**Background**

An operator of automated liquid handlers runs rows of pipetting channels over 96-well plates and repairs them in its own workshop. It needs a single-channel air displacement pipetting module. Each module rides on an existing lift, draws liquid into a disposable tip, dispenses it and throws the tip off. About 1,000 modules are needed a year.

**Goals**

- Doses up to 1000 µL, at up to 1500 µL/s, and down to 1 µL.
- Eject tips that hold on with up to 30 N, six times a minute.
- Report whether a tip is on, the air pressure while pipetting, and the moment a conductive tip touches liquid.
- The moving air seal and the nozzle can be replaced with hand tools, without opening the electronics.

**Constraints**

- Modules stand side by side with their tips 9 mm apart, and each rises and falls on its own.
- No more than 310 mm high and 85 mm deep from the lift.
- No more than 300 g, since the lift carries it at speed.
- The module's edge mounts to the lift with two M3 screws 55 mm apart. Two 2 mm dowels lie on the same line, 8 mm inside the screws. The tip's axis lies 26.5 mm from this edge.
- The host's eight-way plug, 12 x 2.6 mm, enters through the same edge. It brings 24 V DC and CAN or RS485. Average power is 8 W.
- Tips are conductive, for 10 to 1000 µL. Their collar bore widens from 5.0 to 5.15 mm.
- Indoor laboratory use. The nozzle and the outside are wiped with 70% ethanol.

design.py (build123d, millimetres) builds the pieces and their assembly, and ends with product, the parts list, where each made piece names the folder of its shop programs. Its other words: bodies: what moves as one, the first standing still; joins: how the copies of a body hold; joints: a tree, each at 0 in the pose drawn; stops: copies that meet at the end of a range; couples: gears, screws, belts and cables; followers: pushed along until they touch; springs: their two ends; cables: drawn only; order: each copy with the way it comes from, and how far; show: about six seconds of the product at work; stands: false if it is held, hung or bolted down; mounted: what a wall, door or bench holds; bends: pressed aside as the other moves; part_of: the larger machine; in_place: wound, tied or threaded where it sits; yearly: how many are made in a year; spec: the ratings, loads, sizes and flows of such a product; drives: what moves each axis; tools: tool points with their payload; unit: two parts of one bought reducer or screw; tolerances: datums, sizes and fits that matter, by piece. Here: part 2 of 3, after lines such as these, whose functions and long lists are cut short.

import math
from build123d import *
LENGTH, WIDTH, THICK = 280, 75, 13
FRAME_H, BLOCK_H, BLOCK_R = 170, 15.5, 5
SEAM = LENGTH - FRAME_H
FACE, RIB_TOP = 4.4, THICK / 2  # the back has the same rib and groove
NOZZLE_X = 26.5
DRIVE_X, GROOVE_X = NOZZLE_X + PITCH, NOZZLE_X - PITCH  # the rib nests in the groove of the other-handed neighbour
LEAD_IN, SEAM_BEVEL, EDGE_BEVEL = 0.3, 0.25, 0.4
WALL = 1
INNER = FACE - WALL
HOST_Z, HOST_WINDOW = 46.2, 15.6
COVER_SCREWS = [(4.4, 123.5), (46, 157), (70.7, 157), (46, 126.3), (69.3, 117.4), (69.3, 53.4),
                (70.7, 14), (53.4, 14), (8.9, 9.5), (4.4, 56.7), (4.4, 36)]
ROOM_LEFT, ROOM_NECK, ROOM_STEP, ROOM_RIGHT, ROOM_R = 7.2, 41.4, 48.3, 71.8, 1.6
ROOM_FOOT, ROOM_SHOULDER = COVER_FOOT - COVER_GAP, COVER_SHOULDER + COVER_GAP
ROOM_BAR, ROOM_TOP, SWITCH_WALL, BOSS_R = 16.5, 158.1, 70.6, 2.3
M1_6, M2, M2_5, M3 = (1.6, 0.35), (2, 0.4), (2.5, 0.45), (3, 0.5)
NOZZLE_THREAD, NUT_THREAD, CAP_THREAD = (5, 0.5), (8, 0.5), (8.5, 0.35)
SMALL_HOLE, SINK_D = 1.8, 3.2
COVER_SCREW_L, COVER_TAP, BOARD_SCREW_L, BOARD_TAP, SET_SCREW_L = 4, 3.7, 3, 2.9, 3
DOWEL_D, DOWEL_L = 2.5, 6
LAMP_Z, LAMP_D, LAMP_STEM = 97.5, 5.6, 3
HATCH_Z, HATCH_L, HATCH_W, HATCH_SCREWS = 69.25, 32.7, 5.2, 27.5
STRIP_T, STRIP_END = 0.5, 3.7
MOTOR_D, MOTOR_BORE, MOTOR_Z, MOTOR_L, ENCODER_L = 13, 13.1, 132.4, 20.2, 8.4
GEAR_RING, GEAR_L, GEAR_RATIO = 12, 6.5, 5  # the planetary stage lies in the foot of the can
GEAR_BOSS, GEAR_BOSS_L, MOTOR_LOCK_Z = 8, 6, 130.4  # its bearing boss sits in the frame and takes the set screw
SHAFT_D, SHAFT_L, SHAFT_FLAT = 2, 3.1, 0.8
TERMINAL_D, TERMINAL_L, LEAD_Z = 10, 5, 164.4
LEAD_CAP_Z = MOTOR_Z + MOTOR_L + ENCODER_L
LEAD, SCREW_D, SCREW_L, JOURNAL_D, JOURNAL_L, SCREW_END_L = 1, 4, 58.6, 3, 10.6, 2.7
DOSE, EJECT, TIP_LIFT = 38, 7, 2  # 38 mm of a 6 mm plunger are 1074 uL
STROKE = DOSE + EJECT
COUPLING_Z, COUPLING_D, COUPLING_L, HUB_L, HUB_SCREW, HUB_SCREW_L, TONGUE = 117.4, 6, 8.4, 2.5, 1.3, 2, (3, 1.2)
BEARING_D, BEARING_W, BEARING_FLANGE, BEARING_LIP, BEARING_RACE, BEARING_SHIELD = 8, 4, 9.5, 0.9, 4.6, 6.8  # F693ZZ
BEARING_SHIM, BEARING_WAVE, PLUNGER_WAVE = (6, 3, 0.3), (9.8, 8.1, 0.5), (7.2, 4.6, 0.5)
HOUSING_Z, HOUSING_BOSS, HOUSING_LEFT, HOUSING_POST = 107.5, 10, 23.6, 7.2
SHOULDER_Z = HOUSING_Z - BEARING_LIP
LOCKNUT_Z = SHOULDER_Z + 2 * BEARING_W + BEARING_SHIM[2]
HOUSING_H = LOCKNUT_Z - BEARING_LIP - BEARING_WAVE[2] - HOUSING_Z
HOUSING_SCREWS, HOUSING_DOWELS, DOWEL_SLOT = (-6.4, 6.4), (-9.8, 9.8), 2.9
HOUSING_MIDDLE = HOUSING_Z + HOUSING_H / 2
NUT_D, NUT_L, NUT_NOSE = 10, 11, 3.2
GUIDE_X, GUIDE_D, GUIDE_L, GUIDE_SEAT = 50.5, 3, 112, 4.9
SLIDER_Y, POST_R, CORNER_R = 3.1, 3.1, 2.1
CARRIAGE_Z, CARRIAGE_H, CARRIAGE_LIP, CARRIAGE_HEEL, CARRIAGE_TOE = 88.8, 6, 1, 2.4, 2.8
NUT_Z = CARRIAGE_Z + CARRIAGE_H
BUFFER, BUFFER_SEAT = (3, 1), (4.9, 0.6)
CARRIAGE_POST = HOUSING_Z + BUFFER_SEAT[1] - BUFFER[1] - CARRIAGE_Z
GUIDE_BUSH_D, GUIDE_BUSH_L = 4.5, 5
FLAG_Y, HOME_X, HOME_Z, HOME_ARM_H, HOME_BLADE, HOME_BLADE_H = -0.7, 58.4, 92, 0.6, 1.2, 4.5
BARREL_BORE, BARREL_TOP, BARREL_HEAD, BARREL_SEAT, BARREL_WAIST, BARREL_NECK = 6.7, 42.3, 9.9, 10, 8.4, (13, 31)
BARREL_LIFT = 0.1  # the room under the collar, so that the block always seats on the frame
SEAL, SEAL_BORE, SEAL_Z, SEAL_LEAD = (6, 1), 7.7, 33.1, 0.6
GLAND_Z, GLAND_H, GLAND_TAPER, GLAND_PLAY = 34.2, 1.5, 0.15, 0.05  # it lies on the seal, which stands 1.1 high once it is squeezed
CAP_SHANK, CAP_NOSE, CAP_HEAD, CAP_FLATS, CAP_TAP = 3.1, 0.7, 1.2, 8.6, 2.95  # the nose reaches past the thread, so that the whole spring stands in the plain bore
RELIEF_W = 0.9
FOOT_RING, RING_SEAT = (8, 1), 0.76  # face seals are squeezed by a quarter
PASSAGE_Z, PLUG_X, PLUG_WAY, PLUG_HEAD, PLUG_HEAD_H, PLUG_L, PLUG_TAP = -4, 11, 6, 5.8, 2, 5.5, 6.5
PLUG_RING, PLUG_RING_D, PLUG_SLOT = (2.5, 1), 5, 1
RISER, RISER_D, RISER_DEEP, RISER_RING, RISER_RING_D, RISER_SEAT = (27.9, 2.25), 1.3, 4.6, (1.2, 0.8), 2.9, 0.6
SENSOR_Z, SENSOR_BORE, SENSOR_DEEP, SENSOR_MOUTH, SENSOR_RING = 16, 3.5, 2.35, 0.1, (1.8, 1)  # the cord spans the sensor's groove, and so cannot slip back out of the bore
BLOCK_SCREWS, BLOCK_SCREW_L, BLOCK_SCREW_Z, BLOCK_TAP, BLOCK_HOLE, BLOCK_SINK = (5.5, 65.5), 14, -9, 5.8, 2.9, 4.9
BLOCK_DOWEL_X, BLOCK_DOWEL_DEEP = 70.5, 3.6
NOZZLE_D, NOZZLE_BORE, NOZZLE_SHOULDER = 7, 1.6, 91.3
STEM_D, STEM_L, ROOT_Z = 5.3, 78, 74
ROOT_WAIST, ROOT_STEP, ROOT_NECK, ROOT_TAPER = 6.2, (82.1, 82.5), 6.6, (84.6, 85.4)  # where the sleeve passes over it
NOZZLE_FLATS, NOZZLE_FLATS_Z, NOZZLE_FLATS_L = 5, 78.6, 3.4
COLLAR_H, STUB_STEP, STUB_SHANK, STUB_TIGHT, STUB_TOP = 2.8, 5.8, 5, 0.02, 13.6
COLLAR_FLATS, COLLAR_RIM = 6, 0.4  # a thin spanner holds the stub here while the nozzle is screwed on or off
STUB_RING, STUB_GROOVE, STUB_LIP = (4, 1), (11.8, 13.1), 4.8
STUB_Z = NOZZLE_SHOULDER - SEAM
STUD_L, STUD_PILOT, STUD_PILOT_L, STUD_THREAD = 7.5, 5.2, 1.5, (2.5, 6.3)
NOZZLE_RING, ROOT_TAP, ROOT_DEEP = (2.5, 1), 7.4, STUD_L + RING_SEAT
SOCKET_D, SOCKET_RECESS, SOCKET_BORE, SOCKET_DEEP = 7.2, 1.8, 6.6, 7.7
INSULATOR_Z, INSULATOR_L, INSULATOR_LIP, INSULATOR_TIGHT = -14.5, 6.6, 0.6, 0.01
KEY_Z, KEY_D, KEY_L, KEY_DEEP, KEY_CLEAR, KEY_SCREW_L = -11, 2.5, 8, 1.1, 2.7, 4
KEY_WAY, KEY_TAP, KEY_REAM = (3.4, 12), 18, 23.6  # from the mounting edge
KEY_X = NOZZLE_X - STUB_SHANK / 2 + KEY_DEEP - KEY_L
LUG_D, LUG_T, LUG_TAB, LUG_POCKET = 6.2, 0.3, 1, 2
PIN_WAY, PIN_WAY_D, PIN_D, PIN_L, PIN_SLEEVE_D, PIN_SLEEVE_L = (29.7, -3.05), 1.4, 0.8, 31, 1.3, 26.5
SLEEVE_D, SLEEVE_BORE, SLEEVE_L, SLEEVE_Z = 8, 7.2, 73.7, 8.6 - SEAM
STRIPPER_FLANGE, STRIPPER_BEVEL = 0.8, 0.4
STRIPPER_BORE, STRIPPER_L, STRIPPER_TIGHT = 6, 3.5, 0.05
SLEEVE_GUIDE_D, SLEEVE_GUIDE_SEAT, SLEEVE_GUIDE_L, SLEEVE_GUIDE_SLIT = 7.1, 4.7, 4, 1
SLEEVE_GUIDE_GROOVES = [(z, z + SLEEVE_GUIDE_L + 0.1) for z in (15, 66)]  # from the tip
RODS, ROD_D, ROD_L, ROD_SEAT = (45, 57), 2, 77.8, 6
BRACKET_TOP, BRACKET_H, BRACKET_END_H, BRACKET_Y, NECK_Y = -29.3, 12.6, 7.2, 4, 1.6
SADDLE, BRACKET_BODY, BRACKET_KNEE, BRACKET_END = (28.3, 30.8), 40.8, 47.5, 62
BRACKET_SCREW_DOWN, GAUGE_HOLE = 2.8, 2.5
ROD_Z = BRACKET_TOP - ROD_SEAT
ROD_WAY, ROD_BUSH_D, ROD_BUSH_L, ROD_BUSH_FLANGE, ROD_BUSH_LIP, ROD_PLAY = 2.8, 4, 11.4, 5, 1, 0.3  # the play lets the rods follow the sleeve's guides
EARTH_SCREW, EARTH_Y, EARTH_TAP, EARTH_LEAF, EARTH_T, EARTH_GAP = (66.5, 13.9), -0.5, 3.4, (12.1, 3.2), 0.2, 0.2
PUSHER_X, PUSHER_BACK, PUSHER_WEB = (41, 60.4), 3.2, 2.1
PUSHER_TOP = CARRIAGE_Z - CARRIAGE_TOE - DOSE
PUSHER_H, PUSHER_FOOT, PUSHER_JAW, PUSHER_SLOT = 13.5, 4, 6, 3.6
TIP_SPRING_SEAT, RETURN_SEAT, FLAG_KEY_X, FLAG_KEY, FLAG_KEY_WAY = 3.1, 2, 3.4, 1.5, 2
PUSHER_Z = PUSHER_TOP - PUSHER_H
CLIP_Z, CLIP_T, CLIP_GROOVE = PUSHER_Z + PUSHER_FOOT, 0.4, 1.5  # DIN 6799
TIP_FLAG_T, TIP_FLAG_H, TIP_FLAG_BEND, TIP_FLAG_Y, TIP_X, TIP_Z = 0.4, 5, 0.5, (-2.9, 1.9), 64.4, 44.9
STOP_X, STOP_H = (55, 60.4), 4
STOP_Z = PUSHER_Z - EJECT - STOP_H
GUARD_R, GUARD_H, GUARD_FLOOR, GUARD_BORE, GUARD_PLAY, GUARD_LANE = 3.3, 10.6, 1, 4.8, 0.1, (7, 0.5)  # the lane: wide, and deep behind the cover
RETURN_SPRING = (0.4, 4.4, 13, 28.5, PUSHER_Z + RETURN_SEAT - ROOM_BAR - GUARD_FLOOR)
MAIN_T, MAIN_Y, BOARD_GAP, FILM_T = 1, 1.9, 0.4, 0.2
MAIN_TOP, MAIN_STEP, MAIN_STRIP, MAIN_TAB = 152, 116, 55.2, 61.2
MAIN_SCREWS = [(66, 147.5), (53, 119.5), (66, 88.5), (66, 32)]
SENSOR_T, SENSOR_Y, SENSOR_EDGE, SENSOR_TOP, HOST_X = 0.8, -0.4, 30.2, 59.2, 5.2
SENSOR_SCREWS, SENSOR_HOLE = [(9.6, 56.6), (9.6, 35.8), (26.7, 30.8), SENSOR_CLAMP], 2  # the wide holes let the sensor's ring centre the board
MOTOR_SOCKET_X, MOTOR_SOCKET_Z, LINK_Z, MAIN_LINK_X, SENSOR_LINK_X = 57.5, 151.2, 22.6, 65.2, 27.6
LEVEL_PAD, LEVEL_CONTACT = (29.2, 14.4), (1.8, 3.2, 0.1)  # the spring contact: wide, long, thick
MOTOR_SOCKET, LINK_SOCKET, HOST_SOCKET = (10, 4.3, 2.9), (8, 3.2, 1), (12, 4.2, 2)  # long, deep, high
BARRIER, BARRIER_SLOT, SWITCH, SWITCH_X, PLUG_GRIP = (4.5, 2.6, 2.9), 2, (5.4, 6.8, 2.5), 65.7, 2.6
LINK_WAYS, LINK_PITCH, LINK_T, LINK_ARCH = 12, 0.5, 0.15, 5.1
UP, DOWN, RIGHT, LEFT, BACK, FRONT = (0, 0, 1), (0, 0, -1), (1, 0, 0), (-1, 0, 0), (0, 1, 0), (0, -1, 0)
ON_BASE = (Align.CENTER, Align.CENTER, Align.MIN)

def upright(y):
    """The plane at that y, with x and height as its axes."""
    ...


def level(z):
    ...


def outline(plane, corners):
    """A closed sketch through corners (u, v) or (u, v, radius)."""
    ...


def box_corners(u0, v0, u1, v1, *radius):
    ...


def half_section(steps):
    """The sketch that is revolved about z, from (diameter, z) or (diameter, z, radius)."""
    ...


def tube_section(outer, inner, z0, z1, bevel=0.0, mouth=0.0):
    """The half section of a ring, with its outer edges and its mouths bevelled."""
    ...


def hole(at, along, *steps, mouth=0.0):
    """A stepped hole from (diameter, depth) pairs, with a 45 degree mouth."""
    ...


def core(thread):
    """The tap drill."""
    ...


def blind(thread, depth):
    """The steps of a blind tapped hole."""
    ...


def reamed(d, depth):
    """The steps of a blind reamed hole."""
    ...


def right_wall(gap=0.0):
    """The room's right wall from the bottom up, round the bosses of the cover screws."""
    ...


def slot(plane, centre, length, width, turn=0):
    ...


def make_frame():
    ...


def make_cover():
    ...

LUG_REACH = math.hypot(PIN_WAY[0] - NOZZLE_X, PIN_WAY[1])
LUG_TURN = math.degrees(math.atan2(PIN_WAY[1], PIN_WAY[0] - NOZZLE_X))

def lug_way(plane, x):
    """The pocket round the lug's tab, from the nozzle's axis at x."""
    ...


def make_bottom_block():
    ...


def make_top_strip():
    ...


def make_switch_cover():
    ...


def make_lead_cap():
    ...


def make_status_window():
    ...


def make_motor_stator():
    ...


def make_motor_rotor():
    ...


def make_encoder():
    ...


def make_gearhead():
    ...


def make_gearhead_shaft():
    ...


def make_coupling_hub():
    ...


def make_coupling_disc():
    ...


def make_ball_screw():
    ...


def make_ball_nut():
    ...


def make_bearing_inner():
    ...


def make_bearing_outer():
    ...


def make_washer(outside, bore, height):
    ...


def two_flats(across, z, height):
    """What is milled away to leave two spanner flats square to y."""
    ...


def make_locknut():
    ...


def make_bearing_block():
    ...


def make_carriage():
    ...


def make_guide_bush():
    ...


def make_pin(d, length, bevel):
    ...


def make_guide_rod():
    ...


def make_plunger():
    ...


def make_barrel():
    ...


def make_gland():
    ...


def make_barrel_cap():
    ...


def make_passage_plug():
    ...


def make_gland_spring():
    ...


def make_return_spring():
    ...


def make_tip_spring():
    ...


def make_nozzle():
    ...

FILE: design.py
def make_nozzle_root():
    top, waist, neck, low, high = [z - ROOT_Z for z in (NOZZLE_SHOULDER, *ROOT_STEP, *ROOT_TAPER)]
    with BuildPart() as root:  # it screws onto the stub, steel on steel, with thread lock
        revolve(half_section([(NOZZLE_BORE, 0), (ROOT_WAIST - 0.2, 0), (ROOT_WAIST, 0.1), (ROOT_WAIST, waist), (ROOT_NECK, neck), (ROOT_NECK, low), (NOZZLE_D, high),
                              (NOZZLE_D, top - 0.2), (NOZZLE_D - 0.4, top), (NOZZLE_BORE, top)]), Axis.Z)
        add([hole((0, 0, 0), UP, (STEM_D + 0.02, STEM_L - ROOT_Z), mouth=0.15),
             hole((0, 0, top), DOWN, (STUD_PILOT, STUD_PILOT_L + 0.3), (NOZZLE_THREAD[0], ROOT_TAP), (core(NOZZLE_THREAD), ROOT_DEEP), mouth=0.15)], mode=Mode.SUBTRACT)
        add(two_flats(NOZZLE_FLATS, NOZZLE_FLATS_Z - ROOT_Z, NOZZLE_FLATS_L), mode=Mode.SUBTRACT)
    return root.part


def make_nozzle_stub():
    d, neck, pilot, shank = NOZZLE_THREAD[0], core(NOZZLE_THREAD) - 0.2, STUD_PILOT - 0.02, STUB_SHANK + STUB_TIGHT
    (upper, lower), (low, high), step = STUD_THREAD, STUB_GROOVE, INSULATOR_Z - LUG_T - STUB_Z
    with BuildPart() as stub:  # keyed and clamped in the block; the ring at its top seals it there, and keeps it off the metal
        revolve(half_section([
            (NOZZLE_BORE, -STUD_L), (neck - 0.2, -STUD_L), (neck, 0.1 - STUD_L), (neck, -lower - 0.35), (d, -lower), (d, -upper), (neck, -upper), (neck, -STUD_PILOT_L),
            (pilot - 0.4, -STUD_PILOT_L), (pilot, 0.2 - STUD_PILOT_L), (pilot, 0), (NOZZLE_D - 0.4, 0), (NOZZLE_D, 0.2), (NOZZLE_D, COLLAR_H), (STUB_STEP, COLLAR_H), (STUB_STEP, step),
            (shank, step), (shank, low - LEAD_IN), (STUB_LIP, low), (STUB_RING[0], low), (STUB_RING[0], high), (STUB_LIP, high), (STUB_LIP, STUB_TOP - 0.15),
            (STUB_LIP - 0.3, STUB_TOP), (NOZZLE_BORE, STUB_TOP)]), Axis.Z)
        add(Rot(Z=90) * two_flats(COLLAR_FLATS, COLLAR_RIM, COLLAR_H - COLLAR_RIM), mode=Mode.SUBTRACT)
        add(hole((-NOZZLE_D / 2, 0, KEY_Z - STUB_Z), RIGHT, (KEY_D, (NOZZLE_D - STUB_SHANK) / 2 + KEY_DEEP)), mode=Mode.SUBTRACT)
    return stub.part


def make_sensing_lug():
    with BuildPart() as lug:  # laser-welded to the stub, so that no torque reaches it
        with BuildSketch():
            Circle(LUG_D / 2)
            with Locations((LUG_REACH / 2, 0)):
                SlotCenterToCenter(LUG_REACH, LUG_TAB)
            Circle(STUB_SHANK / 2 + 0.05, mode=Mode.SUBTRACT)
        extrude(amount=LUG_T)
    return lug.part


def make_insulator():
    d, lip = SOCKET_BORE + INSULATOR_TIGHT, SOCKET_D - 0.1
    with BuildPart() as insulator:  # pressed onto the stub, and tight in the block, which is warmed to take it; the key passes through its wall, and it is loaded in compression only
        revolve(half_section([(STUB_SHANK, 0), (lip, 0), (lip, INSULATOR_LIP), (d, INSULATOR_LIP), (d, INSULATOR_L - LEAD_IN),
                              (d - LEAD_IN, INSULATOR_L), (STUB_SHANK, INSULATOR_L)]), Axis.Z)
        add(hole((0, 0, KEY_Z - INSULATOR_Z), LEFT, (KEY_CLEAR, SOCKET_D)), mode=Mode.SUBTRACT)
    return insulator.part


def make_pin_sleeve():
    with BuildPart() as sleeve:
        revolve(tube_section(PIN_SLEEVE_D, PIN_D, 0, PIN_SLEEVE_L, 0.15), Axis.Z)
    return sleeve.part


def make_potting():
    """A soft fill round the lug, so that no droplet can bridge it to earth; it carries nothing and peels out. Its origin is the insulator's."""
    face, x, y = -BLOCK_H - INSULATOR_Z, PIN_WAY[0] - NOZZLE_X, PIN_WAY[1]
    with BuildPart() as potting:
        with BuildSketch(level(face)):
            Circle(SOCKET_D / 2)
            add(lug_way(Plane.XY, 0))
            Circle(STUB_STEP / 2, mode=Mode.SUBTRACT)
        extrude(amount=SOCKET_RECESS)
        add([Pos(Z=-LUG_T) * Rot(Z=LUG_TURN) * make_sensing_lug(), hole((0, 0, 0), UP, (SOCKET_D, SOCKET_RECESS)),
             hole((x, y, 0), UP, (PIN_SLEEVE_D, SOCKET_RECESS))], mode=Mode.SUBTRACT)
    return potting.part


# ---- Ejector

def make_sleeve():
    with BuildPart() as sleeve:
        revolve(tube_section(SLEEVE_D, SLEEVE_BORE, 0, SLEEVE_L, 0.1), Axis.Z)
    return sleeve.part


def make_stripper_ring():
    d, face = SLEEVE_BORE + STRIPPER_TIGHT, -STRIPPER_FLANGE
    with BuildPart() as ring:  # the sleeve's pale, bevelled end; it bears on the conductive tip, and keeps it apart from the earthed sleeve
        revolve(half_section([(STRIPPER_BORE + 0.3, face), (SLEEVE_D - 2 * STRIPPER_BEVEL, face), (SLEEVE_D, face + STRIPPER_BEVEL), (SLEEVE_D, 0), (d, 0),
                              (d, STRIPPER_L - LEAD_IN), (d - LEAD_IN, STRIPPER_L), (STRIPPER_BORE, STRIPPER_L), (STRIPPER_BORE, face + 0.15)]), Axis.Z)
    return ring.part


def make_sleeve_guide():
    with BuildPart() as guide:  # two of these slit rings snap into grooves of the nozzle; they keep the sleeve centred and off the metal
        revolve(tube_section(SLEEVE_GUIDE_D, SLEEVE_GUIDE_SEAT, 0, SLEEVE_GUIDE_L, LEAD_IN), Axis.Z)
        Box(SLEEVE_GUIDE_SLIT, SLEEVE_GUIDE_D, SLEEVE_GUIDE_L, align=(Align.CENTER, Align.MIN, Align.MIN), mode=Mode.SUBTRACT)
    return guide.part


def bracket_plan(z):
    """On the other-handed module its neck lets this one's rib pass. The origin lies on the sleeve's axis."""
    tip, saddle, body, end = [x - NOZZLE_X for x in (*SADDLE, BRACKET_BODY, BRACKET_END)]
    front = [(tip, -BRACKET_Y), (saddle, -BRACKET_Y, 0.4), (saddle + 1, -NECK_Y, CORNER_R), (body - 0.6, -NECK_Y, CORNER_R), (body, -BRACKET_Y, 0.3), (end, -BRACKET_Y, 2)]
    with BuildSketch(level(z)) as plan:
        add(outline(Plane.XY, front + [(x, -y, *r) for x, y, *r in front[::-1]]))
        Circle(SLEEVE_D / 2, mode=Mode.SUBTRACT)
    return plan.sketch


def bracket_wedge(y):
    knee, end = BRACKET_KNEE - NOZZLE_X, BRACKET_END - NOZZLE_X
    return outline(upright(y), [(knee, -BRACKET_H), (end, -BRACKET_H), (end, -BRACKET_END_H)])


def make_bracket():
    with BuildPart() as bracket:
        extrude(bracket_plan(0), BRACKET_H, dir=DOWN)
        extrude(bracket_wedge(0), THICK, both=True, mode=Mode.SUBTRACT)
        add([*[hole((x - NOZZLE_X, 0, 0), DOWN, *reamed(ROD_D, ROD_SEAT + 0.3), mouth=0.2) for x in RODS],
             *[hole((x - NOZZLE_X, -BRACKET_Y, -BRACKET_SCREW_DOWN), BACK, *blind(M2, BRACKET_Y + 0.2), mouth=0.15) for x in RODS],
             hole((sum(RODS) / 2 - NOZZLE_X, 0, 0), DOWN, (GAUGE_HOLE, BRACKET_H), mouth=0.15)], mode=Mode.SUBTRACT)
    return bracket.part


def make_ejector_rod():
    d, groove = ROD_D - 0.01, CLIP_Z - ROD_Z
    with BuildPart() as rod:
        revolve(half_section([(0, 0), (d - 0.6, 0), (d, 0.3), (d, groove - 0.05), (CLIP_GROOVE, groove - 0.05), (CLIP_GROOVE, groove + CLIP_T),
                              (d, groove + CLIP_T), (d, ROD_L - 0.3), (d - 0.6, ROD_L), (0, ROD_L)]), Axis.Z)
    return rod.part


def make_rod_bush():
    d, bore = ROD_BUSH_D + 0.04, ROD_D + ROD_PLAY
    with BuildPart() as bush:
        revolve(half_section([(bore + 0.6, 0), (ROD_BUSH_FLANGE, 0), (ROD_BUSH_FLANGE, ROD_BUSH_LIP), (d, ROD_BUSH_LIP), (d, ROD_BUSH_L - 0.5),
                              (d - 0.6, ROD_BUSH_L), (bore, ROD_BUSH_L), (bore, 0.3)]), Axis.Z)
    return bush.part


def make_earth_leaf():
    long, wide = EARTH_LEAF
    with BuildPart() as leaf:  # drawn flat, as it is cut: the rod lifts its end by 0.5, and it presses with 0.6 N
        with BuildSketch():
            add(slot(Plane.XY, ((wide - long) / 2, 0), long, wide))
            Circle(SMALL_HOLE / 2, mode=Mode.SUBTRACT)
        extrude(amount=EARTH_T)
    return leaf.part


def guard_plan(z):
    return slot(level(z), (sum(RODS) / 2 - GUIDE_X, 0), RODS[1] - RODS[0] + 2 * GUARD_R, 2 * GUARD_R)


def guard_step():
    """The step by which the guard lies under the pusher's lower stop, on its floor."""
    return outline(level(STOP_Z - GUARD_PLAY - ROOM_BAR), box_corners(STOP_X[0] - 0.6 - GUIDE_X, 0, WIDTH - GUIDE_X, THICK, ROOM_R))


def guard_lane():
    """The flat cable's lane, on its floor."""
    (wide, deep), z = GUARD_LANE, LINK_Z - ROOM_BAR
    return outline(upright(deep - INNER), box_corners(-THICK, z - wide / 2, THICK, z + wide / 2))


def make_cable_guard():
    with BuildPart() as guard:  # it shuts in both rods and the return spring, which stands on its floor; the flat cable runs between it and the cover
        extrude(guard_plan(0), GUARD_H, dir=UP)
        extrude(guard_step(), GUARD_H, dir=UP, mode=Mode.SUBTRACT)
        extrude(guard_lane(), WALL, dir=FRONT, mode=Mode.SUBTRACT)
        add([hole((0, 0, GUARD_H), DOWN, (GUARD_BORE, GUARD_H - GUARD_FLOOR), mouth=0.2), hole((0, 0, 0), UP, (GUIDE_D + GUARD_PLAY, GUARD_H), mouth=LEAD_IN),
             *[hole((x - GUIDE_X, 0, 0), UP, (ROD_WAY, GUARD_H), mouth=LEAD_IN) for x in RODS]], mode=Mode.SUBTRACT)
    return guard.part


def pusher_slot(y):
    """The slot for the tip flag. The flag lies on a land in the middle, so that the clips slide in under it."""
    left, right, top = PUSHER_X[0] - GUIDE_X - 3, PUSHER_X[1] - GUIDE_X + 3, PUSHER_FOOT + PUSHER_SLOT
    land = RODS[0] - GUIDE_X + 3.3, RODS[1] - GUIDE_X - 3.3
    with BuildSketch(upright(y)) as way:
        add(outline(Plane.XY, box_corners(left, PUSHER_FOOT + CLIP_T, right, top)))
        add(outline(Plane.XY, [(left, PUSHER_FOOT), (land[0], PUSHER_FOOT, 1.1), (land[0], top), (left, top)]))
        add(outline(Plane.XY, [(land[1], PUSHER_FOOT, 1.1), (right, PUSHER_FOOT), (right, top), (land[1], top)]))
    return way.sketch


def flag_key_way():
    return slot(upright(PUSHER_WEB - 0.1), (FLAG_KEY_X, PUSHER_FOOT + CLIP_T + (TIP_FLAG_T + TIP_LIFT) / 2), TIP_FLAG_T + TIP_LIFT + FLAG_KEY_WAY, FLAG_KEY_WAY, 90)


def make_pusher():
    left, right = [x - GUIDE_X for x in PUSHER_X]
    with BuildPart() as pusher:  # it holds its three springs and the flag on the bench; the rods hang on its lower jaw, and the floors of the springs' seats drive them down
        extrude(outline(level(0), box_corners(left, -SLIDER_Y, right, PUSHER_BACK)), PUSHER_H, dir=UP)
        extrude(pusher_slot(PUSHER_WEB), THICK, dir=FRONT, mode=Mode.SUBTRACT)
        extrude(flag_key_way(), THICK, dir=BACK, mode=Mode.SUBTRACT)
        add([hole((0, 0, 0), UP, (RETURN_SPRING[1], RETURN_SEAT)), hole((0, 0, RETURN_SEAT), UP, (GUIDE_D + 0.08, PUSHER_H), mouth=0.2),
             *[hole((x - GUIDE_X, 0, 0), UP, (TIP_SPRING_SEAT, PUSHER_FOOT + PUSHER_JAW), mouth=0.2) for x in RODS]], mode=Mode.SUBTRACT)
    return pusher.part


def tip_flag_plan(end):
    """The flag's plate, from beyond the left ejector rod out to x = end. The origin lies on the guide rod's axis."""
    (front, back), left, right, way = TIP_FLAG_Y, RODS[0] - GUIDE_X - 2.2, RODS[1] - GUIDE_X + 2.2, GUIDE_D / 2 + 0.45
    key_left, key_right, key_end = FLAG_KEY_X - FLAG_KEY / 2, FLAG_KEY_X + FLAG_KEY / 2, PUSHER_BACK - 0.4
    with BuildSketch() as plan:
        add(outline(Plane.XY, [(left, front, 0.8), (end, front), (end, FLAG_Y), (right, FLAG_Y, 0.5), (right, back, 0.8),
                               (key_right, back), (key_right, key_end, 0.4), (key_left, key_end, 0.4), (key_left, back), (way, back, 0.5),
                               (way, -way, 1.5), (-way, -way, 1.5), (-way, back, 0.5), (left, back, 0.8)]))
        with Locations(*[(x - GUIDE_X, 0) for x in RODS]):
            Circle(ROD_D / 2 + 0.1, mode=Mode.SUBTRACT)
    return plan.sketch


TIP_FLAG_ROOT = TIP_X - GUIDE_X - TIP_FLAG_T / 2 - TIP_FLAG_BEND


def make_tip_flag():
    inner, outer = TIP_FLAG_ROOT + TIP_FLAG_BEND, TIP_FLAG_ROOT + TIP_FLAG_BEND + TIP_FLAG_T
    with BuildPart() as flag:
        extrude(tip_flag_plan(TIP_FLAG_ROOT - 1), TIP_FLAG_T, dir=UP)
        blade = [(TIP_FLAG_ROOT - 1, 0), (outer, 0, TIP_FLAG_BEND + TIP_FLAG_T), (outer, TIP_FLAG_H), (inner, TIP_FLAG_H), (inner, TIP_FLAG_T, TIP_FLAG_BEND), (TIP_FLAG_ROOT - 1, TIP_FLAG_T)]
        extrude(outline(upright(FLAG_Y), blade), FLAG_Y - TIP_FLAG_Y[0], dir=FRONT)
    return flag.part


# ---- Boards, drawn flat with x and height as their axes

def main_board_outline():
    left, right, foot = ROOM_STEP + BOARD_GAP, ROOM_RIGHT - BOARD_GAP, ROOM_BAR + BOARD_GAP
    return outline(Plane.XY, [(MAIN_TAB, foot, 1), (right, foot, 1.2), *right_wall(BOARD_GAP), (right, MAIN_TOP, 1), (left, MAIN_TOP, 1), (left, MAIN_STEP, 1),
                              (MAIN_STRIP, MAIN_STEP, 1), (MAIN_STRIP, PUSHER_TOP + 1, 1), (MAIN_TAB, PUSHER_TOP + 1, 1)])


def make_main_board():
    with BuildPart() as board:
        extrude(main_board_outline(), MAIN_T, dir=UP)
        add([hole((x, z, 0), UP, (SMALL_HOLE, MAIN_T)) for x, z in MAIN_SCREWS], mode=Mode.SUBTRACT)
    return board.part


def sensor_board_outline():
    left, foot, half = ROOM_LEFT + 0.3, ROOM_FOOT + BOARD_GAP, HOST_WINDOW / 2 - 0.6
    return outline(Plane.XY, [(left, foot, 1.4), (SENSOR_EDGE, foot, 1), (SENSOR_EDGE, SENSOR_TOP, 1), (left, SENSOR_TOP, 1), (left, HOST_Z + half, 1),
                              (HOST_X, HOST_Z + half, 1), (HOST_X, HOST_Z - half, 1), (left, HOST_Z - half, 1)])


def make_sensor_board():
    with BuildPart() as board:
        extrude(sensor_board_outline(), SENSOR_T, dir=UP)
        add([hole((x, z, 0), UP, (SENSOR_HOLE, SENSOR_T)) for x, z in SENSOR_SCREWS], mode=Mode.SUBTRACT)
    return board.part


def make_insulating_film():
    left, right, waist = ROOM_STEP + BOARD_GAP, ROOM_RIGHT - 1, COVER_SCREWS[4][0] - BOSS_R - 0.6
    with BuildPart() as film:
        with BuildSketch():
            add(outline(Plane.XY, [(MAIN_STRIP, 59, 1), (right - 0.8, 59, 1), (right - 0.8, 114, 1), (waist, 114, 1), (waist, 121, 1), (right, 121, 1),
                                   (right, MAIN_TOP, 1), (left, MAIN_TOP, 1), (left, MAIN_STEP - 1, 1), (MAIN_STRIP, MAIN_STEP - 1, 1)]))
            with Locations(*MAIN_SCREWS[:3]):
                Circle(BOSS_R + 0.3, mode=Mode.SUBTRACT)
        extrude(amount=FILM_T)
    return film.part


# ---- Parts on the boards: each stands on z = 0; a socket's mouth lies at y = 0 and faces -y

def make_socket(size, mouth_w, mouth_h, mouth_deep):
    long, deep, high = size
    with BuildPart() as socket:
        Box(long, deep, high, align=(Align.CENTER, Align.MIN, Align.MIN))
        with Locations((0, 0, high / 2)):
            Box(mouth_w, 2 * mouth_deep, mouth_h, mode=Mode.SUBTRACT)
    return socket.part


def make_motor_socket():
    return make_socket(MOTOR_SOCKET, 8.6, 1.9, PLUG_GRIP)


def make_link_socket():
    return make_socket(LINK_SOCKET, (LINK_WAYS + 1) * LINK_PITCH + 0.1, 0.5, 2)


def make_motor_plug():
    with BuildPart() as plug:
        with Locations((0, PLUG_GRIP / 2, MOTOR_SOCKET[2] / 2)):
            Box(8.66, PLUG_GRIP, 1.9)
        with Locations((0, -1.2, MOTOR_SOCKET[2] / 2)):
            Box(MOTOR_SOCKET[0], 2.4, 2.6)
    return plug.part


def make_host_connector():
    long, deep, high = HOST_SOCKET
    with BuildPart() as connector:
        Box(long, deep, high, align=(Align.CENTER, Align.MIN, Align.MIN))
        with Locations((0, 0, 0.3)):
            Box(8, 1.9, high - 0.5, align=(Align.CENTER, Align.MAX, Align.MIN))
        with Locations((0, -0.1, high - 0.7)), GridLocations(1, 0, 7, 1):  # between its eight contacts
            Box(0.3, 1.8, 1, align=(Align.CENTER, Align.MAX, Align.MIN), mode=Mode.SUBTRACT)
    return connector.part

def make_level_contact():
    wide, long, thick = LEVEL_CONTACT
    crest = SENSOR_FACE - PIN_WAY[1] - PIN_D / 2 + 0.3  # free, it stands 0.3 into the pin's way
    strip = [(-long / 2, 0), (long / 2, 0), (long / 2, thick), (thick - long / 2, thick), (thick - long / 2, 0.5), (0.7, crest - thick), (long / 2, crest - 0.5),
             (long / 2, crest - 0.5 + thick), (0.7, crest), (-long / 2, 0.55)]
    with BuildPart() as contact:
        extrude(outline(Plane.YZ, strip), wide / 2, both=True)
    return contact.part


def make_light_barrier():
    with BuildPart() as barrier:
        Box(*BARRIER, align=ON_BASE)
        with Locations((0, 0, 0.8)):
            Box(BARRIER_SLOT, *BARRIER[1:], align=ON_BASE, mode=Mode.SUBTRACT)
    return barrier.part


def make_address_switch():
    with BuildPart() as switch:
        Box(*SWITCH, align=ON_BASE)
        with Locations((SWITCH[0] / 2, 0, 1.3)), GridLocations(0, 1.27, 1, 4):
            Box(1.2, 0.7, 0.8, align=(Align.MIN, Align.CENTER, Align.MIN))
    return switch.part


def make_pressure_sensor():
    with BuildPart() as sensor:
        Box(3.3, 3.3, 0.55, align=ON_BASE)
        revolve(half_section([(0, 0.55), (SENSOR_RING[0], 0.55), (SENSOR_RING[0], 1.65), (2.7, 1.65), (2.7, 2.75), (1.6, 2.75), (1.6, 2.3), (0, 2.3)]), Axis.Z)
    return sensor.part


# ---- Standard parts

def make_countersunk_screw():
    d = M1_6[0]
    with BuildPart() as screw:
        revolve(half_section([(0, 0), (3, 0), (3, -0.1), (d, -0.8), (d, 0.2 - COVER_SCREW_L), (d - 0.4, -COVER_SCREW_L), (0, -COVER_SCREW_L)]), Axis.Z)
        for plane in (Plane.XZ, Plane.YZ):  # cross recess
            extrude(outline(plane, [(-0.85, 0), (-0.25, -0.8), (0.25, -0.8), (0.85, 0)]), 0.2, both=True, mode=Mode.SUBTRACT)
    return screw.part


def make_board_screw():
    d = M1_6[0]
    with BuildPart() as screw:
        revolve(half_section([(0, 1.3), (2, 1.3), (3.2, 0.6), (3.2, 0), (d, 0), (d, 0.2 - BOARD_SCREW_L), (d - 0.4, -BOARD_SCREW_L), (0, -BOARD_SCREW_L)]), Axis.Z)
        for plane in (Plane.XZ, Plane.YZ):
            extrude(outline(plane, [(-0.85, 1.3), (-0.25, 0.4), (0.25, 0.4), (0.85, 1.3)]), 0.2, both=True, mode=Mode.SUBTRACT)
    return screw.part


def hex_socket(across, z):
    with BuildSketch(level(z)) as sketch:
        RegularPolygon(across / 2, 6, major_radius=False)
    return sketch.sketch


def make_block_screw():
    d = M2_5[0]
    with BuildPart() as screw:
        revolve(half_section([(0, d), (4.1, d), (4.5, d - 0.25), (4.5, 0), (d, 0), (d, 0.3 - BLOCK_SCREW_L), (d - 0.6, -BLOCK_SCREW_L), (0, -BLOCK_SCREW_L)]), Axis.Z)
        extrude(hex_socket(2, d), -1.3, mode=Mode.SUBTRACT)
    return screw.part


def make_set_screw(thread, key, length):
    d = thread[0]
    with BuildPart() as screw:
        revolve(half_section([(0, 0), (d, 0), (d, 0.12 * d - length), (0.76 * d, -length), (0, -length)]), Axis.Z)
        extrude(hex_socket(key, 0), -0.4 * length, mode=Mode.SUBTRACT)
    return screw.part


def make_clip():
    with BuildPart() as clip:
        with BuildSketch():
            Circle(2)
            Circle(CLIP_GROOVE / 2, mode=Mode.SUBTRACT)
            Rectangle(2, 1.3, align=(Align.MIN, Align.CENTER), mode=Mode.SUBTRACT)
        extrude(amount=CLIP_T)
    return clip.part


def make_o_ring(bore, cord):
    with BuildPart() as ring:
        Torus((bore + cord) / 2, cord / 2)
    return ring.part


def at(x, y, height, z_dir=UP, x_dir=None):
    """A place in the product, by its height over the seam."""
    return Location(Plane((x, y, SEAM + height), x_dir=x_dir or (BACK if z_dir in (LEFT, RIGHT) else RIGHT), z_dir=z_dir))


MAIN_FACE, SENSOR_FACE = MAIN_Y - MAIN_T, SENSOR_Y - SENSOR_T

if __name__ == "__main__":
    cover_screw, board_screw, block_screw = make_countersunk_screw(), make_board_screw(), make_block_screw()
    set_screw, dowel, clip = make_set_screw(M2, 0.9, SET_SCREW_L), make_pin(DOWEL_D, DOWEL_L, 0.25), make_clip()
    hub, hub_screw = make_coupling_hub(), make_set_screw(M2, 0.9, HUB_SCREW_L)
    inner_ring, outer_ring, guide_bush = make_bearing_inner(), make_bearing_outer(), make_guide_bush()
    rod, rod_bush, tip_spring, sleeve_guide = make_ejector_rod(), make_rod_bush(), make_tip_spring(), make_sleeve_guide()
    barrier, link_socket = make_light_barrier(), make_link_socket()
    body, motor = at(0, 0, 0), at(DRIVE_X, 0, MOTOR_Z)
    bearings = [at(DRIVE_X, 0, SHOULDER_Z), at(DRIVE_X, 0, LOCKNUT_Z, DOWN)]
    motor_socket = at(MOTOR_SOCKET_X, MAIN_FACE, MOTOR_SOCKET_Z, FRONT, LEFT)
    assembly = Compound(children=[
        body * make_frame(),  # Frame-1
        body * make_cover(),  # Cover-1
        body * make_bottom_block(),  # Bottom block-1
        at(0, 0, FRAME_H - STRIP_T) * make_top_strip(),  # Top strip-1
        at(WIDTH - WALL, 0, HATCH_Z, RIGHT, UP) * make_switch_cover(),  # Switch cover-1
        at(WIDTH, 0, LAMP_Z, RIGHT) * make_status_window(),  # Status window-1
        *[at(x, -FACE, z, FRONT) * cover_screw for x, z in COVER_SCREWS],  # Countersunk screw
        *[at(WIDTH, 0, HATCH_Z + side * HATCH_SCREWS / 2, RIGHT) * cover_screw for side in (-1, 1)],  # Countersunk screw
        *[at(DRIVE_X + dx, FACE, HOUSING_MIDDLE, BACK) * cover_screw for dx in HOUSING_SCREWS],  # Countersunk screw
        *[at(x, 0, BLOCK_SCREW_Z, DOWN) * block_screw for x in BLOCK_SCREWS],  # Block screw
        *[at(DRIVE_X + dx, FACE, HOUSING_MIDDLE, FRONT) * dowel for dx in HOUSING_DOWELS],  # Dowel
        at(BLOCK_DOWEL_X, 0, -DOWEL_L / 2) * dowel,  # Dowel-3
        motor * make_motor_stator(),  # Motor stator-1
        motor * make_motor_rotor(),  # Motor rotor-1
        motor * make_encoder(),  # Encoder-1
        motor * make_gearhead(),  # Gearhead-1
        motor * make_gearhead_shaft(),  # Gearhead shaft-1
        at(DRIVE_X, 0, LEAD_CAP_Z, UP, FRONT) * make_lead_cap(),  # Lead cap-1
        at(DRIVE_X, -RIB_TOP, MOTOR_LOCK_Z, FRONT) * make_set_screw(M2_5, 1.3, SET_SCREW_L),  # Motor set screw-1
        at(DRIVE_X, 0, COUPLING_Z) * hub,  # Coupling hub-1
        at(DRIVE_X, 0, COUPLING_Z + HUB_L) * make_coupling_disc(),  # Coupling disc-1
        at(DRIVE_X, 0, COUPLING_Z + COUPLING_L, DOWN, LEFT) * hub,  # Coupling hub-2
        *[at(DRIVE_X, -SHAFT_FLAT - HUB_SCREW_L, COUPLING_Z + z, FRONT) * hub_screw for z in (HUB_SCREW, COUPLING_L - HUB_SCREW)],  # Coupling screw
        at(DRIVE_X, 0, LOCKNUT_Z) * make_locknut(),  # Locknut-1
        *[place * inner_ring for place in bearings],  # Bearing inner ring
        *[place * outer_ring for place in bearings],  # Bearing outer ring
        at(DRIVE_X, 0, SHOULDER_Z + BEARING_W) * make_washer(*BEARING_SHIM),  # Bearing shim-1
        at(DRIVE_X, 0, HOUSING_Z + HOUSING_H) * make_washer(*BEARING_WAVE),  # Bearing wave washer-1
        at(DRIVE_X, 0, HOUSING_Z) * make_bearing_block(),  # Bearing block-1
        at(DRIVE_X, 0, SHOULDER_Z) * make_ball_screw(),  # Ball screw-1
        at(DRIVE_X, 0, NUT_Z) * make_ball_nut(),  # Ball nut-1
        at(DRIVE_X, 0, CARRIAGE_Z) * make_carriage(),  # Carriage-1
        *[at(GUIDE_X, 0, CARRIAGE_Z + z) * guide_bush for z in (0.2 - CARRIAGE_HEEL, CARRIAGE_POST - GUIDE_BUSH_L - 0.2)],  # Guide bush
        at(GUIDE_X, 0, 0) * make_guide_rod(),  # Guide rod-1
        at(GUIDE_X, 0, HOUSING_Z + BUFFER_SEAT[1] - BUFFER[1] / 2) * make_o_ring(*BUFFER),  # Buffer-1
        at(DRIVE_X, 0, CARRIAGE_Z + CARRIAGE_LIP) * make_plunger(),  # Plunger-1
        at(DRIVE_X, 0, NUT_Z - NUT_NOSE - PLUNGER_WAVE[2]) * make_washer(*PLUNGER_WAVE),  # Plunger wave washer-1
        at(DRIVE_X, 0, 0) * make_barrel(),  # Barrel-1
        at(DRIVE_X, 0, (SEAL_Z + GLAND_Z) / 2) * make_o_ring(*SEAL),  # Plunger seal-1
        at(DRIVE_X, 0, GLAND_Z) * make_gland(),  # Gland-1
        at(DRIVE_X, 0, GLAND_Z + GLAND_H) * make_gland_spring(),  # Gland spring-1
        at(DRIVE_X, 0, BARREL_TOP) * make_barrel_cap(),  # Barrel cap-1
        at(DRIVE_X, 0, BARREL_LIFT - RING_SEAT / 2) * make_o_ring(*FOOT_RING),  # Barrel O-ring-1
        at(*RISER, -RISER_SEAT / 2) * make_o_ring(*RISER_RING),  # Riser O-ring-1
        at(PLUG_X, 0, PASSAGE_Z, LEFT) * make_passage_plug(),  # Passage plug-1
        at(PLUG_X + RING_SEAT / 2, 0, PASSAGE_Z, LEFT) * make_o_ring(*PLUG_RING),  # Plug O-ring-1
        at(NOZZLE_X, 0, STUB_Z - STUD_L - RING_SEAT / 2) * make_o_ring(*NOZZLE_RING),  # Nozzle O-ring-1
        at(NOZZLE_X, 0, INSULATOR_Z) * make_insulator(),  # Insulator-1
        at(NOZZLE_X, 0, INSULATOR_Z - LUG_T) * Rot(Z=LUG_TURN) * make_sensing_lug(),  # Sensing lug-1
        at(NOZZLE_X, 0, STUB_Z) * make_nozzle_stub(),  # Nozzle stub-1
        at(NOZZLE_X, 0, STUB_Z + sum(STUB_GROOVE) / 2) * make_o_ring(*STUB_RING),  # Stub O-ring-1
        at(KEY_X, 0, KEY_Z, RIGHT) * make_pin(KEY_D - 0.01, KEY_L, 0.2),  # Key pin-1
        at(KEY_X - KEY_SCREW_L, 0, KEY_Z, LEFT) * make_set_screw(M3, 1.5, KEY_SCREW_L),  # Key screw-1
        at(*PIN_WAY, INSULATOR_Z) * make_pin(PIN_D, PIN_L, 0.25),  # Level pin-1
        at(*PIN_WAY, INSULATOR_Z) * make_pin_sleeve(),  # Pin sleeve-1
        at(NOZZLE_X, 0, INSULATOR_Z) * make_potting(),  # Potting-1
        at(NOZZLE_X, 0, ROOT_Z - SEAM) * make_nozzle_root(),  # Nozzle root-1
        at(NOZZLE_X, 0, -SEAM) * make_nozzle(),  # Nozzle-1
        *[at(NOZZLE_X, 0, z - SEAM) * sleeve_guide for z, _ in SLEEVE_GUIDE_GROOVES],  # Sleeve guide
        at(NOZZLE_X, 0, SLEEVE_Z) * make_sleeve(),  # Sleeve-1
        at(NOZZLE_X, 0, SLEEVE_Z) * make_stripper_ring(),  # Stripper ring-1
        at(NOZZLE_X, 0, BRACKET_TOP) * make_bracket(),  # Bracket-1
        *[at(x, -ROD_D / 2 - SET_SCREW_L, BRACKET_TOP - BRACKET_SCREW_DOWN, FRONT) * set_screw for x in RODS],  # Set screw
        *[at(x, 0, ROD_Z) * rod for x in RODS],  # Ejector rod
        *[at(x, 0, 0.1) * rod_bush for x in RODS],  # Rod bush
        *[at(x, 0, CLIP_Z, UP, BACK) * clip for x in RODS],  # Rod clip
        *[at(x, 0, CLIP_Z + CLIP_T + TIP_FLAG_T) * tip_spring for x in RODS],  # Tip spring
        at(GUIDE_X, 0, CLIP_Z + CLIP_T) * make_tip_flag(),  # Tip flag-1
        at(GUIDE_X, 0, PUSHER_Z) * make_pusher(),  # Pusher-1
        at(GUIDE_X, 0, ROOM_BAR + GUARD_FLOOR) * make_return_spring(),  # Return spring-1
        at(GUIDE_X, 0, ROOM_BAR) * make_cable_guard(),  # Cable guard-1
        at(EARTH_SCREW[0], EARTH_Y, EARTH_SCREW[1], FRONT) * make_earth_leaf(),  # Earth leaf-1
        at(0, INNER, 0, FRONT) * make_insulating_film(),  # Insulating film-1
        at(0, MAIN_Y, 0, FRONT) * make_main_board(),  # Main board-1
        at(0, SENSOR_Y, 0, FRONT) * make_sensor_board(),  # Sensor board-1
        *[at(x, MAIN_FACE, z, FRONT) * board_screw for x, z in MAIN_SCREWS],  # Board screw
        *[at(x, SENSOR_FACE, z, FRONT) * board_screw for x, z in SENSOR_SCREWS],  # Board screw
        at(EARTH_SCREW[0], EARTH_Y - EARTH_T, EARTH_SCREW[1], FRONT) * board_screw,  # Board screw-9
        motor_socket * make_motor_socket(),  # Motor socket-1
        motor_socket * make_motor_plug(),  # Motor plug-1
        at(MAIN_LINK_X, MAIN_FACE, LINK_Z, FRONT, DOWN) * link_socket,  # Link socket-1
        at(SENSOR_LINK_X, SENSOR_FACE, LINK_Z, FRONT, UP) * link_socket,  # Link socket-2
        at(HOST_X, SENSOR_FACE, HOST_Z, FRONT, DOWN) * make_host_connector(),  # Host connector-1
        at(LEVEL_PAD[0], SENSOR_FACE, LEVEL_PAD[1], FRONT) * make_level_contact(),  # Level contact-1
        at(HOME_X, MAIN_FACE, HOME_Z, FRONT) * barrier,  # Light barrier-1
        at(TIP_X, MAIN_FACE, TIP_Z, FRONT) * barrier,  # Light barrier-2
        at(SWITCH_X, MAIN_FACE, HATCH_Z, FRONT) * make_address_switch(),  # Address switch-1
        at(RISER[0], SENSOR_Y, SENSOR_Z, BACK) * make_pressure_sensor(),  # Pressure sensor-1
        at(RISER[0], SENSOR_Y + 1.1, SENSOR_Z, BACK) * make_o_ring(*SENSOR_RING),  # Sensor O-ring-1
    ])


# ---- The product

ALUMINIUM, STAINLESS, FREE_STAINLESS, ACETAL = "aluminium 6061-T6", "stainless steel 304", "stainless steel 303", "acetal (POM)"
BLACK = "#3b3b39 anodised"
GEARMOTOR = "coreless brushless motor 13 mm 24 V with planetary gearbox 5:1 and magnetic encoder 1024 lines"
BALL_SCREW = "miniature ball screw 4 x 1 with preloaded nut, its nose 3.2 +-0.03 long"
COUPLING = "Oldham coupling 6 x 8.4, bores 2 and 2, 0.2 N m"
BEARING = "flanged ball bearing F693ZZ 3x8x4"


def made(name, material, finish, **more):
    return {name: {"folder": name.lower().replace(" ", "_"), "material": material, "finish": finish, **more}}


def bought(name, sold_as, material, finish, grams, **more):
    return {name: {"bought": sold_as, "material": material, "finish": finish, "grams": grams, **more}}


def o_ring(name, size):
    return {name: {"bought": "ORING {}x{}".format(*size), "material": "rubber FKM", "finish": "black rubber"}}


def threaded(male, thread, start, end):
    return {"male": male, "d": thread[0], "pitch": thread[1], "from": list(start), "to": list(end)}


def on_axis(male, thread, z0, z1):
    return threaded(male, thread, (0, 0, z0), (0, 0, z1))


def point(x, y, height):
    return [x, y, SEAM + height]


def copies(name, first, last):
    return [f"{name}-{n}" for n in range(first, last + 1)]


def put(what, way=None, travel=None):
    step = {"put": [what] if isinstance(what, str) else what}
    return step | ({"from": list(way), "travel": travel} if way else {})


def cable(d, finish, *stations):
    return {"d": d, "finish": finish, "through": [["frame", point(*place), list(heading)] for place, heading in stations]}


def motor_cable(d, finish, y, x):
    bend, plug = 4.8, MOTOR_SOCKET_Z + 2.4
    return cable(d, finish, ((DRIVE_X + TERMINAL_D / 2, y, LEAD_Z), RIGHT), ((x - bend, y, LEAD_Z), RIGHT), ((x, y, LEAD_Z - bend), DOWN),
                 ((x, MAIN_FACE - MOTOR_SOCKET[2] / 2, plug), DOWN))


def link_cable(z):
    """One way of the flat cable: straight out of the sensor board's socket for its stiffened end, in an arch that the barrel's head passes under, and along the guard's lane."""
    start, lane, end = SENSOR_FACE - LINK_SOCKET[2] / 2, GUARD_LANE[1] / 2 - INNER, MAIN_FACE - LINK_SOCKET[2] / 2
    arch = [((DRIVE_X + LINK_ARCH * math.sin(a), -LINK_ARCH * math.cos(a), z), (math.cos(a), math.sin(a), 0)) for a in map(math.radians, (-62, -30, 0, 25, 50))]
    return cable(LINK_T, "white plastic", ((SENSOR_LINK_X - 1.9, start, z), RIGHT), ((SENSOR_LINK_X + 2.2, start, z), RIGHT), *arch, ((ROOM_NECK - 1, lane, z), RIGHT),
                 ((RODS[1] + 1.6, lane, z), RIGHT), ((MAIN_LINK_X - 2, end, z), RIGHT), ((MAIN_LINK_X + 1.9, end, z), RIGHT))


def depth(at, band=0.03):
    return {"at": list(at), "place": band}


def fit(at, size, **more):
    return {"at": list(at), "size": size, **more}


MOTOR_PARTS = ["Motor stator-1", "Motor rotor-1", "Encoder-1", "Gearhead-1", "Gearhead shaft-1"]
COUPLING_PARTS = ["Coupling hub-1", "Coupling disc-1", "Coupling hub-2"]

product = {
    "name": "Air displacement pipette module, 1000 uL",
    "yearly": 1000,
    "pieces": {
        **made("Frame", ALUMINIUM, BLACK),
        **made("Cover", ALUMINIUM, BLACK),
        **made("Bottom block", ALUMINIUM, BLACK, threads=[threaded(False, M3, (PLUG_X + RING_SEAT, 0, PASSAGE_Z), (PLUG_X + PLUG_TAP, 0, PASSAGE_Z)),
                                                          threaded(False, M3, (KEY_WAY[1], 0, KEY_Z), (KEY_TAP, 0, KEY_Z))]),
        **made("Top strip", "aluminium 5052-H32", "aluminium"),
        **made("Switch cover", "aluminium 5052-H32", BLACK),
        **made("Lead cap", ACETAL, "black plastic"),
        **made("Locknut", FREE_STAINLESS, "stainless steel"),
        **made("Bearing block", ALUMINIUM, "aluminium"),
        **made("Carriage", ALUMINIUM, "aluminium"),
        **made("Plunger", "stainless steel 316", "stainless steel"),
        **made("Barrel", ALUMINIUM, "#c9ccd0 anodised", threads=[on_axis(False, CAP_THREAD, BARREL_TOP, BARREL_TOP - CAP_TAP)]),
        **made("Gland", ACETAL, "beige plastic"),
        **made("Gland spring", STAINLESS, "stainless steel"),
        **made("Barrel cap", FREE_STAINLESS, "stainless steel", threads=[on_axis(True, CAP_THREAD, -RELIEF_W, CAP_NOSE - CAP_SHANK)]),
        **made("Passage plug", FREE_STAINLESS, "stainless steel", threads=[on_axis(True, M3, -1.2, -PLUG_L)]),
        **made("Insulator", "PPS-GF40", "beige plastic"),
        **made("Sensing lug", STAINLESS, "stainless steel"),
        **made("Nozzle stub", STAINLESS, "stainless steel", threads=[on_axis(True, NOZZLE_THREAD, *[-z for z in STUD_THREAD])]),
        **made("Nozzle root", "stainless steel 316", "stainless steel", threads=[
            on_axis(False, NOZZLE_THREAD, *[NOZZLE_SHOULDER - ROOT_Z - z for z in (STUD_PILOT_L + 0.3, ROOT_TAP)])]),
        **made("Nozzle", "stainless steel 316", "stainless steel"),
        **made("Sleeve guide", ACETAL, "white plastic"),
        **made("Sleeve", STAINLESS, "stainless steel"),
        **made("Stripper ring", ACETAL, "white plastic"),
        **made("Bracket", STAINLESS, "stainless steel"),
        **made("Ejector rod", FREE_STAINLESS, "stainless steel"),
        **made("Rod bush", ACETAL, "white plastic"),
        **made("Earth leaf", "phosphor bronze", "bronze", flexible=True),
        **made("Cable guard", ACETAL, "white plastic"),
        **made("Pusher", ACETAL, "white plastic"),
        **made("Tip flag", STAINLESS, "stainless steel"),
        **made("Tip spring", STAINLESS, "stainless steel"),
        **made("Return spring", STAINLESS, "stainless steel"),
        **made("Insulating film", "PET", "#c98a2b plastic"),
        **made("Main board", "FR4", "green plastic"),
        **made("Sensor board", "FR4", "black plastic"),
        **bought("Motor stator", GEARMOTOR, "stainless steel", "stainless steel", 8.5),
        **bought("Motor rotor", GEARMOTOR, "steel", "steel", 3),
        **bought("Encoder", GEARMOTOR, "plastic", "#2a2a2c plastic", 2.5),
        **bought("Gearhead", GEARMOTOR, "steel", "steel", 4.5),
        **bought("Gearhead shaft", GEARMOTOR, "steel", "steel", 1.8),
        **bought("Coupling hub", COUPLING, "aluminium", "aluminium", 0.25,
                 threads=[threaded(False, M2, (0, -COUPLING_D / 2, HUB_SCREW), (0, -SHAFT_D / 2, HUB_SCREW))]),
        **bought("Coupling disc", COUPLING, ACETAL, "black plastic", 0.1),
        **bought("Ball screw", BALL_SCREW, "hardened steel", "steel", 5.8, threads=[on_axis(True, M3, LOCKNUT_Z - SHOULDER_Z - 0.6, JOURNAL_L)]),
        **bought("Ball nut", BALL_SCREW, "hardened steel", "steel", 5.5, threads=[on_axis(True, NUT_THREAD, 0, -NUT_NOSE)]),
        **bought("Bearing inner ring", BEARING, "bearing steel", "steel", 0.25),
        **bought("Bearing outer ring", BEARING, "bearing steel", "steel", 0.65),
        **bought("Bearing shim", "shim washer DIN 988 3x6x0.3", "steel", "steel", 0.05),
        # The wave washers are drawn flat. One sets the bearings' preload; the other holds the plunger without end play, with 9 N at least, against 3 N of greased seal and air
        **bought("Bearing wave washer", "wave spring washer 8.1 x 9.8, free height 0.9, 12 N at 0.5", "spring steel", "steel", 0.03),
        **bought("Plunger wave washer", "wave spring washer 4.6 x 7.2, free height 0.9, 12 N at 0.5", "spring steel", "steel", 0.03),
        **bought("Level pin", "gold-plated stainless contact pin 0.8 x 31", STAINLESS, "gold", 0.12),
        **bought("Pin sleeve", "PTFE sleeving 0.8 x 1.3", "PTFE", "white plastic", 0.05),
        **bought("Potting", "soft re-enterable polyurethane potting compound", "polyurethane resin", "black plastic", 0.02),
        **bought("Key pin", "zirconia dowel pin 2.5 h6 x 8", "zirconia ceramic", "white plastic", 0.23),
        **bought("Level contact", "gold-plated SMD spring contact 1.8 x 3.2, 0.6 N", "phosphor bronze", "gold", 0.01, flexible=True),
        **bought("Guide rod", "hardened and ground stainless shaft 3 g6 x 112", "stainless steel 420", "stainless steel", 6),
        **bought("Guide bush", "polymer plain bearing 3 x 4.5 x 5, bore E10 once pressed into H7", "acetal (POM)", "grey plastic", 0.06),
        **bought("Status window", "press-in light pipe 3 mm", "PC", "#b9b9b4 plastic", 0.05),
        **bought("Motor socket", "JST SH 8-way side-entry socket, 1 A", "plastic", "beige plastic", 0.15),
        **bought("Motor plug", "JST SH 8-way keyed plug, 1 A", "plastic", "white plastic", 0.08),
        **bought("Link socket", "back-flip FFC socket 12-way 0.5 mm pitch, 1 mm high, 0.5 A a way", "plastic", "beige plastic", 0.05),
        **bought("Host connector", "low-profile connector 8-way 1.0 mm pitch, 1 A a way", "plastic", "#efece2 plastic", 0.2),
        **bought("Light barrier", "slotted photointerrupter GP1S092HCPIF", "plastic", "black plastic", 0.05),
        **bought("Address switch", "piano DIP switch 4-way 1.27 mm pitch", "plastic", "dark grey plastic", 0.2),
        **bought("Pressure sensor", "pressure sensor MS5837-02BA, 300 to 1200 mbar", "stainless steel", "stainless steel", 0.05),
        **bought("Countersunk screw", "countersunk cross-recess screw M1.6x4, small head, thread lock", "steel", "blackened steel", 0.07,
                 threads=[on_axis(True, M1_6, -0.8, -COVER_SCREW_L)]),
        "Board screw": {"bought": "ISO7045 M1.6x3"},
        "Block screw": {"bought": "ISO4762 M2.5x14", "finish": "stainless steel"},
        # All set screws are fitted with thread lock
        "Motor set screw": {"bought": "ISO4026 M2.5x3", "finish": "stainless steel"},
        "Set screw": {"bought": "ISO4026 M2x3", "finish": "stainless steel"},
        "Coupling screw": {"bought": "ISO4026 M2x2"},
        "Key screw": {"bought": "ISO4026 M3x4", "finish": "stainless steel"},
        "Dowel": {"bought": "ISO2338 2.5x6"},
        "Rod clip": {"bought": "DIN6799 1.5"},
        **o_ring("Plunger seal", SEAL), **o_ring("Barrel O-ring", FOOT_RING), **o_ring("Riser O-ring", RISER_RING),
        **o_ring("Plug O-ring", PLUG_RING), **o_ring("Nozzle O-ring", NOZZLE_RING), **o_ring("Sensor O-ring", SENSOR_RING),
        **o_ring("Stub O-ring", STUB_RING), **o_ring("Buffer", BUFFER),
    },
    "bodies": {
        "frame": ["Frame-1"],
        "rotor": ["Motor rotor-1"],
        "screw": ["Gearhead shaft-1", *COUPLING_PARTS, *copies("Coupling screw", 1, 2), "Ball screw-1", "Locknut-1", *copies("Bearing inner ring", 1, 2), "Bearing shim-1"],
        "carriage": ["Carriage-1", "Ball nut-1", "Plunger-1", "Plunger wave washer-1", *copies("Guide bush", 1, 2)],
        "pusher": ["Pusher-1"],
        "sleeve": ["Sleeve-1", "Stripper ring-1", "Bracket-1", *copies("Set screw", 1, 2), *copies("Ejector rod", 1, 2), *copies("Rod clip", 1, 2), "Tip flag-1"],
    },
    "joins": [
        ["Top strip-1", "Frame-1", "glue"], ["Insulating film-1", "Frame-1", "glue"], ["Status window-1", "Frame-1", "press"],
        ["Lead cap-1", "Encoder-1", "press"], ["Dowel-3", "Bottom block-1", "press"],
        *[[copy, "Bearing block-1", "press"] for copy in copies("Dowel", 1, 2)],
        *[[copy, "Carriage-1", "press"] for copy in copies("Guide bush", 1, 2)],
        *[[copy, "Frame-1", "press"] for copy in copies("Rod bush", 1, 2)],
        *[[copy, "Nozzle-1", "snap"] for copy in copies("Sleeve guide", 1, 2)],
        ["Nozzle stub-1", "Insulator-1", "press"], ["Insulator-1", "Bottom block-1", "press"], ["Potting-1", "Bottom block-1", "glue"],
        ["Sensing lug-1", "Nozzle stub-1", "weld"], ["Level pin-1", "Sensing lug-1", "weld"], ["Pin sleeve-1", "Level pin-1", "press"],
        ["Nozzle-1", "Nozzle root-1", "weld"], ["Stripper ring-1", "Sleeve-1", "press"], ["Bracket-1", "Sleeve-1", "weld"],
        *[[copy, "Main board-1", "solder"] for copy in ["Motor socket-1", "Link socket-1", "Address switch-1", *copies("Light barrier", 1, 2)]],
        *[[copy, "Sensor board-1", "solder"] for copy in ["Host connector-1", "Link socket-2", "Level contact-1", "Pressure sensor-1"]],
        ["Motor plug-1", "Motor socket-1", "press"],  # a friction-locked plug that a hand pulls out again
    ],
    "joints": [
        {"name": "plunger", "type": "slide", "on": "frame", "moves": "carriage", "at": point(GUIDE_X, 0, NUT_Z), "axis": UP, "range": [-STROKE, 0]},
        {"name": "screw", "type": "hinge", "on": "frame", "moves": "screw", "at": point(DRIVE_X, 0, HOUSING_MIDDLE), "axis": UP},
        {"name": "rotor", "type": "hinge", "on": "frame", "moves": "rotor", "at": point(DRIVE_X, 0, MOTOR_Z + MOTOR_L / 2), "axis": UP},
        {"name": "ejector", "type": "slide", "on": "frame", "moves": "pusher", "at": point(GUIDE_X, 0, CLIP_Z), "axis": UP, "range": [-EJECT, 0]},
        {"name": "tip sensing", "type": "slide", "on": "pusher", "moves": "sleeve", "at": point(RODS[0], 0, CLIP_Z), "axis": UP, "range": [0, TIP_LIFT]},
    ],
    "stops": [
        {"joint": "plunger", "at": 0, "between": ["Carriage-1", "Buffer-1"]},
        {"joint": "ejector", "at": 0, "between": ["Pusher-1", "Frame-1"]},
        {"joint": "ejector", "at": -EJECT, "between": ["Pusher-1", "Frame-1"]},
        {"joint": "tip sensing", "at": 0, "between": ["Rod clip-1", "Pusher-1"]},
        {"joint": "tip sensing", "at": TIP_LIFT, "between": ["Ejector rod-1", "Pusher-1"]},
    ],
    "couples": [
        {"follows": "screw", "drive": "plunger", "ratio": -360 / LEAD, "between": ["Ball screw-1", "Ball nut-1"], "unit": True},
        {"follows": "rotor", "drive": "screw", "ratio": GEAR_RATIO, "between": ["Motor rotor-1", "Gearhead shaft-1"], "unit": True},
    ],
    "followers": [{"joint": "ejector", "between": ["Pusher-1", "Carriage-1"], "toward": 1}],
    "bends": [["Earth leaf-1", "Ejector rod-2"]],
    "springs": [
        {"copy": "Return spring-1", "from": ["frame", point(GUIDE_X, 0, ROOM_BAR + GUARD_FLOOR)], "to": ["pusher", point(GUIDE_X, 0, PUSHER_Z + RETURN_SEAT)]},
        *[{"copy": copy, "from": ["sleeve", point(x, 0, CLIP_Z + CLIP_T + TIP_FLAG_T)], "to": ["pusher", point(x, 0, CLIP_Z + PUSHER_JAW)]}
          for copy, x in zip(copies("Tip spring", 1, 2), RODS)],
    ],
    # 1.5 mN m rated and 4.5 peak at the motor, 5:1 at 85%, 1 mm lead at 90%; 53 mm/s are 1500 uL/s, at 16,000 rpm.
    # Ejecting a tip with 30 N asks 50 N of the screw, with the return spring and all friction, for a third of a second.
    "drives": [{"joint": "plunger", "by": ["Motor stator-1", "Motor rotor-1"], "rated": 36, "peak": 108, "speed": 53, "brake": False}],
    "tools": [{"on": "Nozzle-1", "at": [NOZZLE_X, 0, 0], "payload_kg": 0.002}],
